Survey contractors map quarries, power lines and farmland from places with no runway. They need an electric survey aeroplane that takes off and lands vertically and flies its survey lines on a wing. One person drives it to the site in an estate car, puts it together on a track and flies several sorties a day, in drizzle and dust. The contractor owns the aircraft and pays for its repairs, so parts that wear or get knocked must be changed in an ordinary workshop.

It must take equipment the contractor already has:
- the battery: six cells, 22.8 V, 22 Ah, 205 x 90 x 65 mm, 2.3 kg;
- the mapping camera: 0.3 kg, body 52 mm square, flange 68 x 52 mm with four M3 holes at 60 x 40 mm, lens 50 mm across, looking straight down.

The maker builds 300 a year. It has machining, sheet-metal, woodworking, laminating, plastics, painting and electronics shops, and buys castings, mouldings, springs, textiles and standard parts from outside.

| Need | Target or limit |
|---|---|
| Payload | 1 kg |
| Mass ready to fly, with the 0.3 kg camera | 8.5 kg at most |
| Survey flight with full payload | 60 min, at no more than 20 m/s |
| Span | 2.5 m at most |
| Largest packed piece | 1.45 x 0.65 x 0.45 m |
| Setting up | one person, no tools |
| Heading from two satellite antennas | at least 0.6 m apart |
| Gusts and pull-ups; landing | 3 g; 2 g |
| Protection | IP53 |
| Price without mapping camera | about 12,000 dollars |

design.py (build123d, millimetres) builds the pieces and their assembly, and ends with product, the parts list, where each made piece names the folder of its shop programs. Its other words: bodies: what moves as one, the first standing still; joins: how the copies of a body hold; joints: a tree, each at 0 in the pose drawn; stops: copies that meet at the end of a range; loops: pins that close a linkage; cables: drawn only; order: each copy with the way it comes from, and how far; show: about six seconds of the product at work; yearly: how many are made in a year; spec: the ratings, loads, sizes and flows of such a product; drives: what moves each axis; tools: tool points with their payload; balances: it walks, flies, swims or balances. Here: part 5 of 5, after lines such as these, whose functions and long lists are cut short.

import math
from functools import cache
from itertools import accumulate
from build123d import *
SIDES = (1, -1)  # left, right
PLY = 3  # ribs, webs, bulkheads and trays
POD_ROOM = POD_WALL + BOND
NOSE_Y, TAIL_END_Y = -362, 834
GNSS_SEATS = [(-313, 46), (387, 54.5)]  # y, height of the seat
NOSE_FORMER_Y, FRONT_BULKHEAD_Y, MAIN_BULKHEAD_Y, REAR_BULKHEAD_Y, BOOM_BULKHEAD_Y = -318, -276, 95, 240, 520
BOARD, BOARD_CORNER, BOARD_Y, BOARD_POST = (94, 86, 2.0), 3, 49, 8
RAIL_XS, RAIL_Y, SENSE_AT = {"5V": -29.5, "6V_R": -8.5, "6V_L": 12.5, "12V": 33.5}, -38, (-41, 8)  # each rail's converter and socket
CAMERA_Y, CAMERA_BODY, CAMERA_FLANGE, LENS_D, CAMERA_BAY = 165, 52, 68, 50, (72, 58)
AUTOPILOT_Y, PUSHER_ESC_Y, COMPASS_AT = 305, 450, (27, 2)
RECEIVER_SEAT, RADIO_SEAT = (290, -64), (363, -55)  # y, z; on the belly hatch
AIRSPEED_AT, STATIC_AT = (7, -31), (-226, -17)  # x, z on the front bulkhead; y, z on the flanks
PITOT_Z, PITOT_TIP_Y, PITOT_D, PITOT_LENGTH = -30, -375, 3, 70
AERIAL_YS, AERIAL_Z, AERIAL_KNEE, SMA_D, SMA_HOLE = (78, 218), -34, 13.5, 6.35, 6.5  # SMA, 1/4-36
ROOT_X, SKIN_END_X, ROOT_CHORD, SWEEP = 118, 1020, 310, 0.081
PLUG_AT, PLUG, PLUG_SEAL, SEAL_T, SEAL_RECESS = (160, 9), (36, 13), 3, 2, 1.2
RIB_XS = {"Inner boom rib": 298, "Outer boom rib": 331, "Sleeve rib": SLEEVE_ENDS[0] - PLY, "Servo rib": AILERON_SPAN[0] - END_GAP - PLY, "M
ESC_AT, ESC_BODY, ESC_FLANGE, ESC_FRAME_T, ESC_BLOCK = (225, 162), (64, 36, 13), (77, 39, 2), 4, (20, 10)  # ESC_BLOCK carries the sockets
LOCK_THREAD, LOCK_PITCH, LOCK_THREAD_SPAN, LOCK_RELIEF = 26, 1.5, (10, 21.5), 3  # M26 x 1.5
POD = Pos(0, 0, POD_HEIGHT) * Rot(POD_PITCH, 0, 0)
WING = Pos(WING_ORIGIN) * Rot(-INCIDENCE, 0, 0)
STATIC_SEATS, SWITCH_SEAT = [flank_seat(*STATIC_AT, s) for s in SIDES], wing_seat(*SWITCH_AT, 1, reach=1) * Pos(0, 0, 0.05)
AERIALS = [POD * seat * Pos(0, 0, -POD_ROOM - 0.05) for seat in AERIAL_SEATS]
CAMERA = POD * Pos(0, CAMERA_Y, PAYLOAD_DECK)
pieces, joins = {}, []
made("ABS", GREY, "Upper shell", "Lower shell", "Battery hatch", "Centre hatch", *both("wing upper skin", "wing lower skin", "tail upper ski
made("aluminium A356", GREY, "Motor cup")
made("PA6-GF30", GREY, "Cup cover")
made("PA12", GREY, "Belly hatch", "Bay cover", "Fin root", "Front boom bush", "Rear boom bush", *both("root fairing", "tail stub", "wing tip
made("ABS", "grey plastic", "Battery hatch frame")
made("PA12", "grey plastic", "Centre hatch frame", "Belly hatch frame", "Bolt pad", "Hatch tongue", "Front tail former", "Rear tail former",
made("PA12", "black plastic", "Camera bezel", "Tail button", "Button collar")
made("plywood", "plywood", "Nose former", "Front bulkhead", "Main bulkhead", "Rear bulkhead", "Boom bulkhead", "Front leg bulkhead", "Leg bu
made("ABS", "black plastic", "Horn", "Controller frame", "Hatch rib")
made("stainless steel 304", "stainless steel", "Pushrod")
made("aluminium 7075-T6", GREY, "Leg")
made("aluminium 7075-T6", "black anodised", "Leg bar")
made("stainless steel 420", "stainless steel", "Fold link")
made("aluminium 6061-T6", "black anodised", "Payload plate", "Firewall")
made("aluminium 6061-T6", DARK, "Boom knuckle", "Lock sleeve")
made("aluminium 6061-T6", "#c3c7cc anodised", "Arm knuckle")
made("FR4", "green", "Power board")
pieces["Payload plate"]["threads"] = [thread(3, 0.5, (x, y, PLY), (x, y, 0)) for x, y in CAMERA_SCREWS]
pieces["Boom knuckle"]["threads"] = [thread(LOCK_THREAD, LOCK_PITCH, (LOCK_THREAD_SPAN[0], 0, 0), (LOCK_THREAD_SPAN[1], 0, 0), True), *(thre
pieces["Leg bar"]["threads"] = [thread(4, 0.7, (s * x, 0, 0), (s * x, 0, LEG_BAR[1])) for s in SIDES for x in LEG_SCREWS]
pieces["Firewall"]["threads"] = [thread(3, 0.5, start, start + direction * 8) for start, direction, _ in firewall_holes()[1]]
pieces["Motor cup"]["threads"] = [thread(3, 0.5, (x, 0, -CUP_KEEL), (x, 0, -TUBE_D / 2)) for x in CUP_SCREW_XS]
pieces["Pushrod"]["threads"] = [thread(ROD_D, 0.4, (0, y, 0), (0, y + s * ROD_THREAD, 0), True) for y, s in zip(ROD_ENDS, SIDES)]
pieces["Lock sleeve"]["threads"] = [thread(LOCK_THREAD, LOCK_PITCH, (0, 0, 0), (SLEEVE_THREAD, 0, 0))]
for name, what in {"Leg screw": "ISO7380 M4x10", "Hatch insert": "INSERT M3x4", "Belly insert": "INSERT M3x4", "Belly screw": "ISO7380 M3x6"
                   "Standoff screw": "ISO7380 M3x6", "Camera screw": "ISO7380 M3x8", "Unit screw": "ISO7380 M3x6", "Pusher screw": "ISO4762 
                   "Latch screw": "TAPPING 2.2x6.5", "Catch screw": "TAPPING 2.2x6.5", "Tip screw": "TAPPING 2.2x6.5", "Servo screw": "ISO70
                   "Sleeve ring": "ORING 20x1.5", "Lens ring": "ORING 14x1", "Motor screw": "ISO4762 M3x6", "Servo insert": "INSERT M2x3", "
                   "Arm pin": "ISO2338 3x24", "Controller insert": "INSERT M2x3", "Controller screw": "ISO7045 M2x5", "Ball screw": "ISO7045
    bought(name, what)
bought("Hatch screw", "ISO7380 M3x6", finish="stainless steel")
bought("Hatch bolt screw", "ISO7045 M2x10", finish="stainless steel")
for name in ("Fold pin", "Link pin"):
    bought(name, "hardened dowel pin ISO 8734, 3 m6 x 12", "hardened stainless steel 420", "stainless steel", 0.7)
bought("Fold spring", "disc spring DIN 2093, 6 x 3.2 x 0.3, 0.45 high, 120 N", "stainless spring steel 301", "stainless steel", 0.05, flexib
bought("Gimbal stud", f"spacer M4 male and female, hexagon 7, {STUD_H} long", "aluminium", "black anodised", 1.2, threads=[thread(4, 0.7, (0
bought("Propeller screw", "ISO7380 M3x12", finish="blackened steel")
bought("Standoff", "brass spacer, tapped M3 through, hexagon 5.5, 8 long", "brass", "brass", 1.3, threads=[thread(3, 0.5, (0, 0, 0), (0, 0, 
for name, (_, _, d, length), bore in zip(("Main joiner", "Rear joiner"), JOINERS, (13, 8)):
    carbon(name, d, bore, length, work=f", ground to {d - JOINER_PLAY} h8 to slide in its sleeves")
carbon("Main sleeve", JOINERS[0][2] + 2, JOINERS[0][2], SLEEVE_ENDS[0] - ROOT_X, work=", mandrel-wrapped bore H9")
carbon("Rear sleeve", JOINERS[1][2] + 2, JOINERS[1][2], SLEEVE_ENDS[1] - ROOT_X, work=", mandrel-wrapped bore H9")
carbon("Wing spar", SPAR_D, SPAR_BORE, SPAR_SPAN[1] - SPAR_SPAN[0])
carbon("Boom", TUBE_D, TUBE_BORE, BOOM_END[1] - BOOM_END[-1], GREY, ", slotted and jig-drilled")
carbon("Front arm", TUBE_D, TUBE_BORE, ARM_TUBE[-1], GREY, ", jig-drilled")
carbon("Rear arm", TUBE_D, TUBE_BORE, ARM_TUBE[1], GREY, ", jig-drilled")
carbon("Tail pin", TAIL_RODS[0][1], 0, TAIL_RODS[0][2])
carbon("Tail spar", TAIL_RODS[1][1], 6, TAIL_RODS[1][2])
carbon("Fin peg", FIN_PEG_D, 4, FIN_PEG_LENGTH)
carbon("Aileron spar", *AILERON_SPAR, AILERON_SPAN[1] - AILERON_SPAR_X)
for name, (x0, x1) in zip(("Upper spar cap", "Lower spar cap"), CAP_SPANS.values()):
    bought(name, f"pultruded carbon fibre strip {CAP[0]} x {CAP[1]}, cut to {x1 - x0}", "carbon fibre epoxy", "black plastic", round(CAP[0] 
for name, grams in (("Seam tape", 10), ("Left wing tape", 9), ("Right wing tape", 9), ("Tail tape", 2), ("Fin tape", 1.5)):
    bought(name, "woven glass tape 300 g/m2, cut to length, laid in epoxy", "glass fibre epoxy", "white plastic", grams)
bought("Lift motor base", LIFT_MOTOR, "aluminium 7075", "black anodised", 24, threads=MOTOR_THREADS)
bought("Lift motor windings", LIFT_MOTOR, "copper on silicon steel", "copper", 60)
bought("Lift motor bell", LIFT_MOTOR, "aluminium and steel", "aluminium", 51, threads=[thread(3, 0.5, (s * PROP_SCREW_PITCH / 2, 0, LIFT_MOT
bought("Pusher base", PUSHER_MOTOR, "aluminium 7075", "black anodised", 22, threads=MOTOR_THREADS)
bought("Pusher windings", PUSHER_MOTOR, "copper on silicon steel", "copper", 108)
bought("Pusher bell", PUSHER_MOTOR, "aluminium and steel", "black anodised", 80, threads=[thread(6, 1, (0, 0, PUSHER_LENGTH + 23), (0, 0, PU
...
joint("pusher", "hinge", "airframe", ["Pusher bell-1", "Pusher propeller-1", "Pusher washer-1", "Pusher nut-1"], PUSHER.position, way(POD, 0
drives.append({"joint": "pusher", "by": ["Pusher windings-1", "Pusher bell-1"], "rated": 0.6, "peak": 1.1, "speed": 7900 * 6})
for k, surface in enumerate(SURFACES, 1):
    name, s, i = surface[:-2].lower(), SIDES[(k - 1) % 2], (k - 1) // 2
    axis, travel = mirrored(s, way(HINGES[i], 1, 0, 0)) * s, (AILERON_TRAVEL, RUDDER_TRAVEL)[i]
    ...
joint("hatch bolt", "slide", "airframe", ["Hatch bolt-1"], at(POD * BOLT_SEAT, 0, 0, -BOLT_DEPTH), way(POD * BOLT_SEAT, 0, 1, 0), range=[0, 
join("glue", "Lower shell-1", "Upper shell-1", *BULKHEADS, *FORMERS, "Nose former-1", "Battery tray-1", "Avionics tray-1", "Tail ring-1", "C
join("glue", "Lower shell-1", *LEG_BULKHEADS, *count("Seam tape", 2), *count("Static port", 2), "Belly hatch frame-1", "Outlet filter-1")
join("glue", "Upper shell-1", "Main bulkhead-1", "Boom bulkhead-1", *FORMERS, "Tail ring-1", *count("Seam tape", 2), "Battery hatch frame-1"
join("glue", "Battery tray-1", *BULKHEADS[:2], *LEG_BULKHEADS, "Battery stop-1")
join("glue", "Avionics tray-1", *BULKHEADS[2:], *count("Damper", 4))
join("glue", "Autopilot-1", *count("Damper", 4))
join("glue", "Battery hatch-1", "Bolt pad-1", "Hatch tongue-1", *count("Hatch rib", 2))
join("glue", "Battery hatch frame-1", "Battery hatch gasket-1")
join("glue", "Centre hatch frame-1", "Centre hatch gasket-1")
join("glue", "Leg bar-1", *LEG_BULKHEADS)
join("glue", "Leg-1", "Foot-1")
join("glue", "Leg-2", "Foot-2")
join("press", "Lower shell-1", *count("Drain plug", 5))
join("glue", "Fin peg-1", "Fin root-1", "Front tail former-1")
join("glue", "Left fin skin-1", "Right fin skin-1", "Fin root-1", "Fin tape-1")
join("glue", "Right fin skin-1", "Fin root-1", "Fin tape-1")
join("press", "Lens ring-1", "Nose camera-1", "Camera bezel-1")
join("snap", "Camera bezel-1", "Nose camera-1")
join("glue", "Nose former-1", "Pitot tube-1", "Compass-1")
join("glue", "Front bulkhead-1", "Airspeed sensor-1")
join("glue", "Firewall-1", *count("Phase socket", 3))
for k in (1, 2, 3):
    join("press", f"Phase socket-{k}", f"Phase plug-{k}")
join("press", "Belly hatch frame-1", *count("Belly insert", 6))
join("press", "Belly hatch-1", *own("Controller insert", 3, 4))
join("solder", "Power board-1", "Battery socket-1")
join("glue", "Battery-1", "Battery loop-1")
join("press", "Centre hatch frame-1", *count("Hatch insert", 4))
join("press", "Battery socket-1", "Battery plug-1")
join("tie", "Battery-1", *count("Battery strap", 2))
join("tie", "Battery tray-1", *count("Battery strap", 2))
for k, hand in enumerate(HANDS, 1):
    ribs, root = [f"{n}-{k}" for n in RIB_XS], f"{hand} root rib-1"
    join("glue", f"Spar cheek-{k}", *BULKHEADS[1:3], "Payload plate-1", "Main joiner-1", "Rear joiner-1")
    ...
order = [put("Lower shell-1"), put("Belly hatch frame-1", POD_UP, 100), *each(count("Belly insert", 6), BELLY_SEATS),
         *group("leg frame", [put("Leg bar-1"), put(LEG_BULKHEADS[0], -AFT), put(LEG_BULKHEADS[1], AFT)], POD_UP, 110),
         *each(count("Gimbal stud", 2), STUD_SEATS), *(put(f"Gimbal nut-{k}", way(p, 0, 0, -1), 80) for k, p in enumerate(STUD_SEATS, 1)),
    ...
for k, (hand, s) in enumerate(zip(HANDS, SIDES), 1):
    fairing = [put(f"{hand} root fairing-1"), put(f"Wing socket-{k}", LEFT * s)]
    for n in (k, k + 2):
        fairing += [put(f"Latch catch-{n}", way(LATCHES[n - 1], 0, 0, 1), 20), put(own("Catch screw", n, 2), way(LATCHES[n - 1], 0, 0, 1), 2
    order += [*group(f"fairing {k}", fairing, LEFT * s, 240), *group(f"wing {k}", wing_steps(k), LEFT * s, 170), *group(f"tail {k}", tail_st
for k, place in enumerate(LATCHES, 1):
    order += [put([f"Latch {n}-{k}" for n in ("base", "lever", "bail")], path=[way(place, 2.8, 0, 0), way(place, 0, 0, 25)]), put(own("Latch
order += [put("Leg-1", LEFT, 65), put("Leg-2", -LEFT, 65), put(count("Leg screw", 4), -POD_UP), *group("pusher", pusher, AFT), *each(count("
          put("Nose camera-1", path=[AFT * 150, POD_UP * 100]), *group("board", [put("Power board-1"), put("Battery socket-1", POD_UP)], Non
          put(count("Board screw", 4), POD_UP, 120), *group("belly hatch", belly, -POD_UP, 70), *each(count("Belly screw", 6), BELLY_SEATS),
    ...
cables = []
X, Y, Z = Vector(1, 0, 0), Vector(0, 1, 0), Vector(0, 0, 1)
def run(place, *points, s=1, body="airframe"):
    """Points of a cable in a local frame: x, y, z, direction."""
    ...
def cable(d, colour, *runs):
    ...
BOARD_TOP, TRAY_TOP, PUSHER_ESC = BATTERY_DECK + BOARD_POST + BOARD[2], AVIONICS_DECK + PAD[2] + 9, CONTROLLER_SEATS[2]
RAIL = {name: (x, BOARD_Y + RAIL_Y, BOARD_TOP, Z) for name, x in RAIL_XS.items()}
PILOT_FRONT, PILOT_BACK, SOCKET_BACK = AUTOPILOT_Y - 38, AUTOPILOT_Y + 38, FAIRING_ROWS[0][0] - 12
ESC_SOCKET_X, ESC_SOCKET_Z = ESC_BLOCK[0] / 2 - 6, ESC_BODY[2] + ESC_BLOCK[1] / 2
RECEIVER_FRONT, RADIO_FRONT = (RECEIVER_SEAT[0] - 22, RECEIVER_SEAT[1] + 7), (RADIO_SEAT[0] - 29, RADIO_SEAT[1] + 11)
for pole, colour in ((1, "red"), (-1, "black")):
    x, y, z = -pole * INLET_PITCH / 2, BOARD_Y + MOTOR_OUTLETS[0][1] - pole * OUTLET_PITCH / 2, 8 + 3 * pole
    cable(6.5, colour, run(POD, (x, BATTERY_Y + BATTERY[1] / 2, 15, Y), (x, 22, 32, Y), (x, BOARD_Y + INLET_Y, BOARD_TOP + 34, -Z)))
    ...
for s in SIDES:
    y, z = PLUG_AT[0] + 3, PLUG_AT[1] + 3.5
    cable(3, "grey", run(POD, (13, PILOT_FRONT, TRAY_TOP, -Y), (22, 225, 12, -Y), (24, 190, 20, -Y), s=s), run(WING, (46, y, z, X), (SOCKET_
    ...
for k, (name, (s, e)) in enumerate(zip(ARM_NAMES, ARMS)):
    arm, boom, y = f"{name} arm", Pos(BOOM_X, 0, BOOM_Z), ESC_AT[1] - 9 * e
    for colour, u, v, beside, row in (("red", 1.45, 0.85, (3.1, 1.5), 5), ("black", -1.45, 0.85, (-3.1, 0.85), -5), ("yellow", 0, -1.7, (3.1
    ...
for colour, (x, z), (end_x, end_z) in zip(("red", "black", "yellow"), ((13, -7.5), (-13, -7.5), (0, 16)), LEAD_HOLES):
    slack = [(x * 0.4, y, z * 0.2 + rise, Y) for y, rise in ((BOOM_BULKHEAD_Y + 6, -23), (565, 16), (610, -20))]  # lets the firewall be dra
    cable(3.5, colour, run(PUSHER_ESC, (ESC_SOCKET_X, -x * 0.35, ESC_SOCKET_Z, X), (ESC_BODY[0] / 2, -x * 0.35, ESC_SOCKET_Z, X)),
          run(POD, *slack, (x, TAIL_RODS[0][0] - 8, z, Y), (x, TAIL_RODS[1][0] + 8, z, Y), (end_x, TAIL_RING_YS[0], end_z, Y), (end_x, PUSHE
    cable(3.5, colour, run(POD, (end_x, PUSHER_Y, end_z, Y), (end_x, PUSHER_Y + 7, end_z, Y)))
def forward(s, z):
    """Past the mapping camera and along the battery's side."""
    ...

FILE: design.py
def to_nose(x, z):
    """From the autopilot along the battery's left side."""
    return run(POD, (x, PILOT_FRONT, TRAY_TOP, -Y), (x + 6, 200, 2, -Y), (34, MAIN_BULKHEAD_Y + 10, z, -Y), (49, -4, z, -Y), (49, FRONT_BULKHEAD_Y + 14, z, -Y))


cable(2.5, "black", run(POD, (-13, *RECEIVER_FRONT, -Y), (-13, RECEIVER_FRONT[0] - 4, RECEIVER_FRONT[1], -Y)), forward(-1, -18), run(POD, (-26, -294, 6, (1, -0.8, 0.8)), (0, GNSS_SEATS[0][0], GNSS_SEATS[0][1] - POD_ROOM - 6, Z)))
cable(2.5, "black", run(POD, (13, *RECEIVER_FRONT, -Y), (13, RECEIVER_FRONT[0] - 4, RECEIVER_FRONT[1], -Y), (20, 252, -46, (0.5, 0, 1)), (32, 272, -30, Y), (39, 325, -9.5, (0, 1, 1)), (20, 375, 20, (-1, 0.6, 0.4)),
                        (0, GNSS_SEATS[1][0], GNSS_SEATS[1][1] - POD_ROOM - 6, Z)))
cable(3, "grey", run(POD, (-18, *RADIO_FRONT, -Y), (-18, 270, -42, -Y)), forward(-1, -8), run(POD, (-18, -288, -2, (1, -1, 0.1)), (0, NOSE_Y + 46, 0, -Y)))
cable(2.5, "black", run(POD, (-6, *RADIO_FRONT, -Y), (-14, REAR_BULKHEAD_Y, -36, -Y), (-42, AERIAL_YS[1], -32, -X)), run(AERIALS[1], (0, 0, -6, Z)))
cable(2.5, "black", run(POD, (-12, *RADIO_FRONT, -Y), (-14, 270, -46, -Y)), forward(-1, -13)[:4], run(POD, (-48, AERIAL_YS[0], -21, (-1, 0, -0.6))), run(AERIALS[0], (0, 0, -6, Z)))
cable(2.5, "grey", to_nose(2, -6), run(POD, (26, FRONT_BULKHEAD_Y - 4.5, -10, -X), (AIRSPEED_AT[0], FRONT_BULKHEAD_Y - 4.5, AIRSPEED_AT[1] + 5, -Z)))
cable(2.5, "grey", to_nose(3, 2), run(POD, (29, -300, 22, (-0.3, -1, 0)), (COMPASS_AT[0], NOSE_FORMER_Y + PLY + 3.5, COMPASS_AT[1] + 7, -Z)))
for s in SIDES:  # stop switches, from the enable and ground contacts at the root
    cable(1.8, "grey", run(WING, (ROOT_X + 12, PLUG_AT[0] + 13, PLUG_AT[1] + 3.5, X), (ESC_AT[0] - 15, 170, 20, X), (290, 169, 17.8, X), (340, 168, 16.5, X), (RIB_XS["Servo rib"], 160, 11, X), (600, 160, 10, X), s=s),
          run(WING * SWITCH_SEAT, (-9, 0, -27, X), (0, 0, -18, Z), (0, 0, -13, Z), s=s))
cable(3, "clear", run(POD, (0, PITOT_TIP_Y + PITOT_LENGTH, PITOT_Z, Y), (AIRSPEED_AT[0] - 7, FRONT_BULKHEAD_Y - 12, AIRSPEED_AT[1] - 4, Y)))  # pitot hose
for s, seat in zip(SIDES, STATIC_SEATS):  # static hoses
    cable(3, "clear", run(POD * seat, (0, 0, -8, -Z)), run(POD, (s * 53, STATIC_AT[0] - 9, -14, -Y), (s * 52, FRONT_BULKHEAD_Y + 10, -17, (-0.2 * s, -1, 0)), (AIRSPEED_AT[0] + 6 * s, FRONT_BULKHEAD_Y - 12, AIRSPEED_AT[1] + 3, X * -s)))
for start, x, end in ((RAIL["5V"], -25, -13), (RAIL["6V_R"], -21, -10), (RAIL["6V_L"], 21, 10), ((SENSE_AT[0], BOARD_Y + SENSE_AT[1], BOARD_TOP, Z), None, -16)):
    cable(3, "red" if x else "grey", run(POD, start, *([(x, 45, 5, (0, 1, 0.4))] if x else []), (end, MAIN_BULKHEAD_Y, 20, Y), (end, 205, 12, Y), (end, PILOT_FRONT, TRAY_TOP, Y)))
cable(3, "red", run(POD, RAIL["12V"], (34, 50, -10, Y)), [[b, p, -d] for b, p, d in forward(1, -10)[3::-1]], run(POD, (16, 275, -44, Y), (16, *RADIO_FRONT, Y)))
cable(3, "red", run(POD, RAIL["12V"], (26, 45, -6, Y), (11, 75, -10, Y), (11, CAMERA_Y - CAMERA_BODY / 2 + 3, -14, Y)))
cable(2.5, "grey", run(POD, (-2, PILOT_FRONT, TRAY_TOP, -Y), (-9, REAR_BULKHEAD_Y, 4, -Y), (-8, 215, -10, (0.3, -1, -0.5)), (0, CAMERA_Y + CAMERA_BODY / 2 - 3, -14, -Y)))  # shutter
cable(2.5, "grey", run(POD, (0, PILOT_BACK, TRAY_TOP, Y), (8, 385, -9, (0.2, 1, -0.8))), run(PUSHER_ESC, (-ESC_BLOCK[0], -13, ESC_SOCKET_Z, X), (-ESC_SOCKET_X, -13, ESC_SOCKET_Z, X)))
for y, x, z in ((RECEIVER_SEAT[0], -19, RECEIVER_FRONT[1]), (RADIO_SEAT[0] - 24, -21, RADIO_FRONT[1])):  # autopilot to receiver and radio
    cable(2.5, "grey", run(POD, (-19.5, y, TRAY_TOP, -X), (-25, y, TRAY_TOP, -X), (-38, y, -9, -Z), (-38, y, z + 11, -Z), (-27, y, z, X), (x, y, z, X)))

# ---- Unfolding, locking, hover, control check and transition
ARM_JOINTS = [f"{n} arm" for n in ARM_NAMES]
ROTORS = [f"{n} rotor" for n in ARM_NAMES]
SERVO_JOINTS = [f"{n[:-2].lower()} servo" for n in SURFACES]
show = [{"move": dict.fromkeys(ARM_JOINTS, 90), "seconds": 1.4},
        {"move": {f"{n} lock.slide": LOCK_TRAVEL - LOCK_TURNS * LOCK_PITCH for n in ARM_NAMES}, "seconds": 0.3},
        {"move": {f"{n} lock.{how}": to for n in ARM_NAMES for how, to in (("slide", LOCK_TRAVEL), ("turn", 360 * LOCK_TURNS))}, "seconds": 0.5},
        {"move": dict.fromkeys(ROTORS, 1080), "seconds": 1.4, "steady": True},
        {"move": {**dict.fromkeys(ROTORS, 1800), "pusher": 720, **dict(zip(SERVO_JOINTS, (20, -20, 25, 25)))}, "seconds": 1, "steady": True},
        {"move": {**dict.fromkeys(ROTORS, 2250), "pusher": 1620, **dict(zip(SERVO_JOINTS, (-20, 20, -25, -25)))}, "seconds": 1, "steady": True},
        {"move": {"pusher": 2520, **dict.fromkeys(SERVO_JOINTS, 0)}, "seconds": 0.8, "steady": True}]

product = {
    "name": "Survey aeroplane", "yearly": 300, "pieces": pieces, "bodies": bodies, "joins": joins, "joints": joints, "stops": stops, "loops": loops, "drives": drives,
    "tools": [{"on": "Payload plate-1", "at": CAMERA.position, "payload_kg": 1}], "balances": True, "cables": cables, "order": order, "show": show,
    "spec": {"size": [2200, 1280, 460], "grams": 8300, "volts": 22.8, "ip": 53},  # 5.7 kg empty, the 2.3 kg pack and the 0.3 kg mapping camera
}
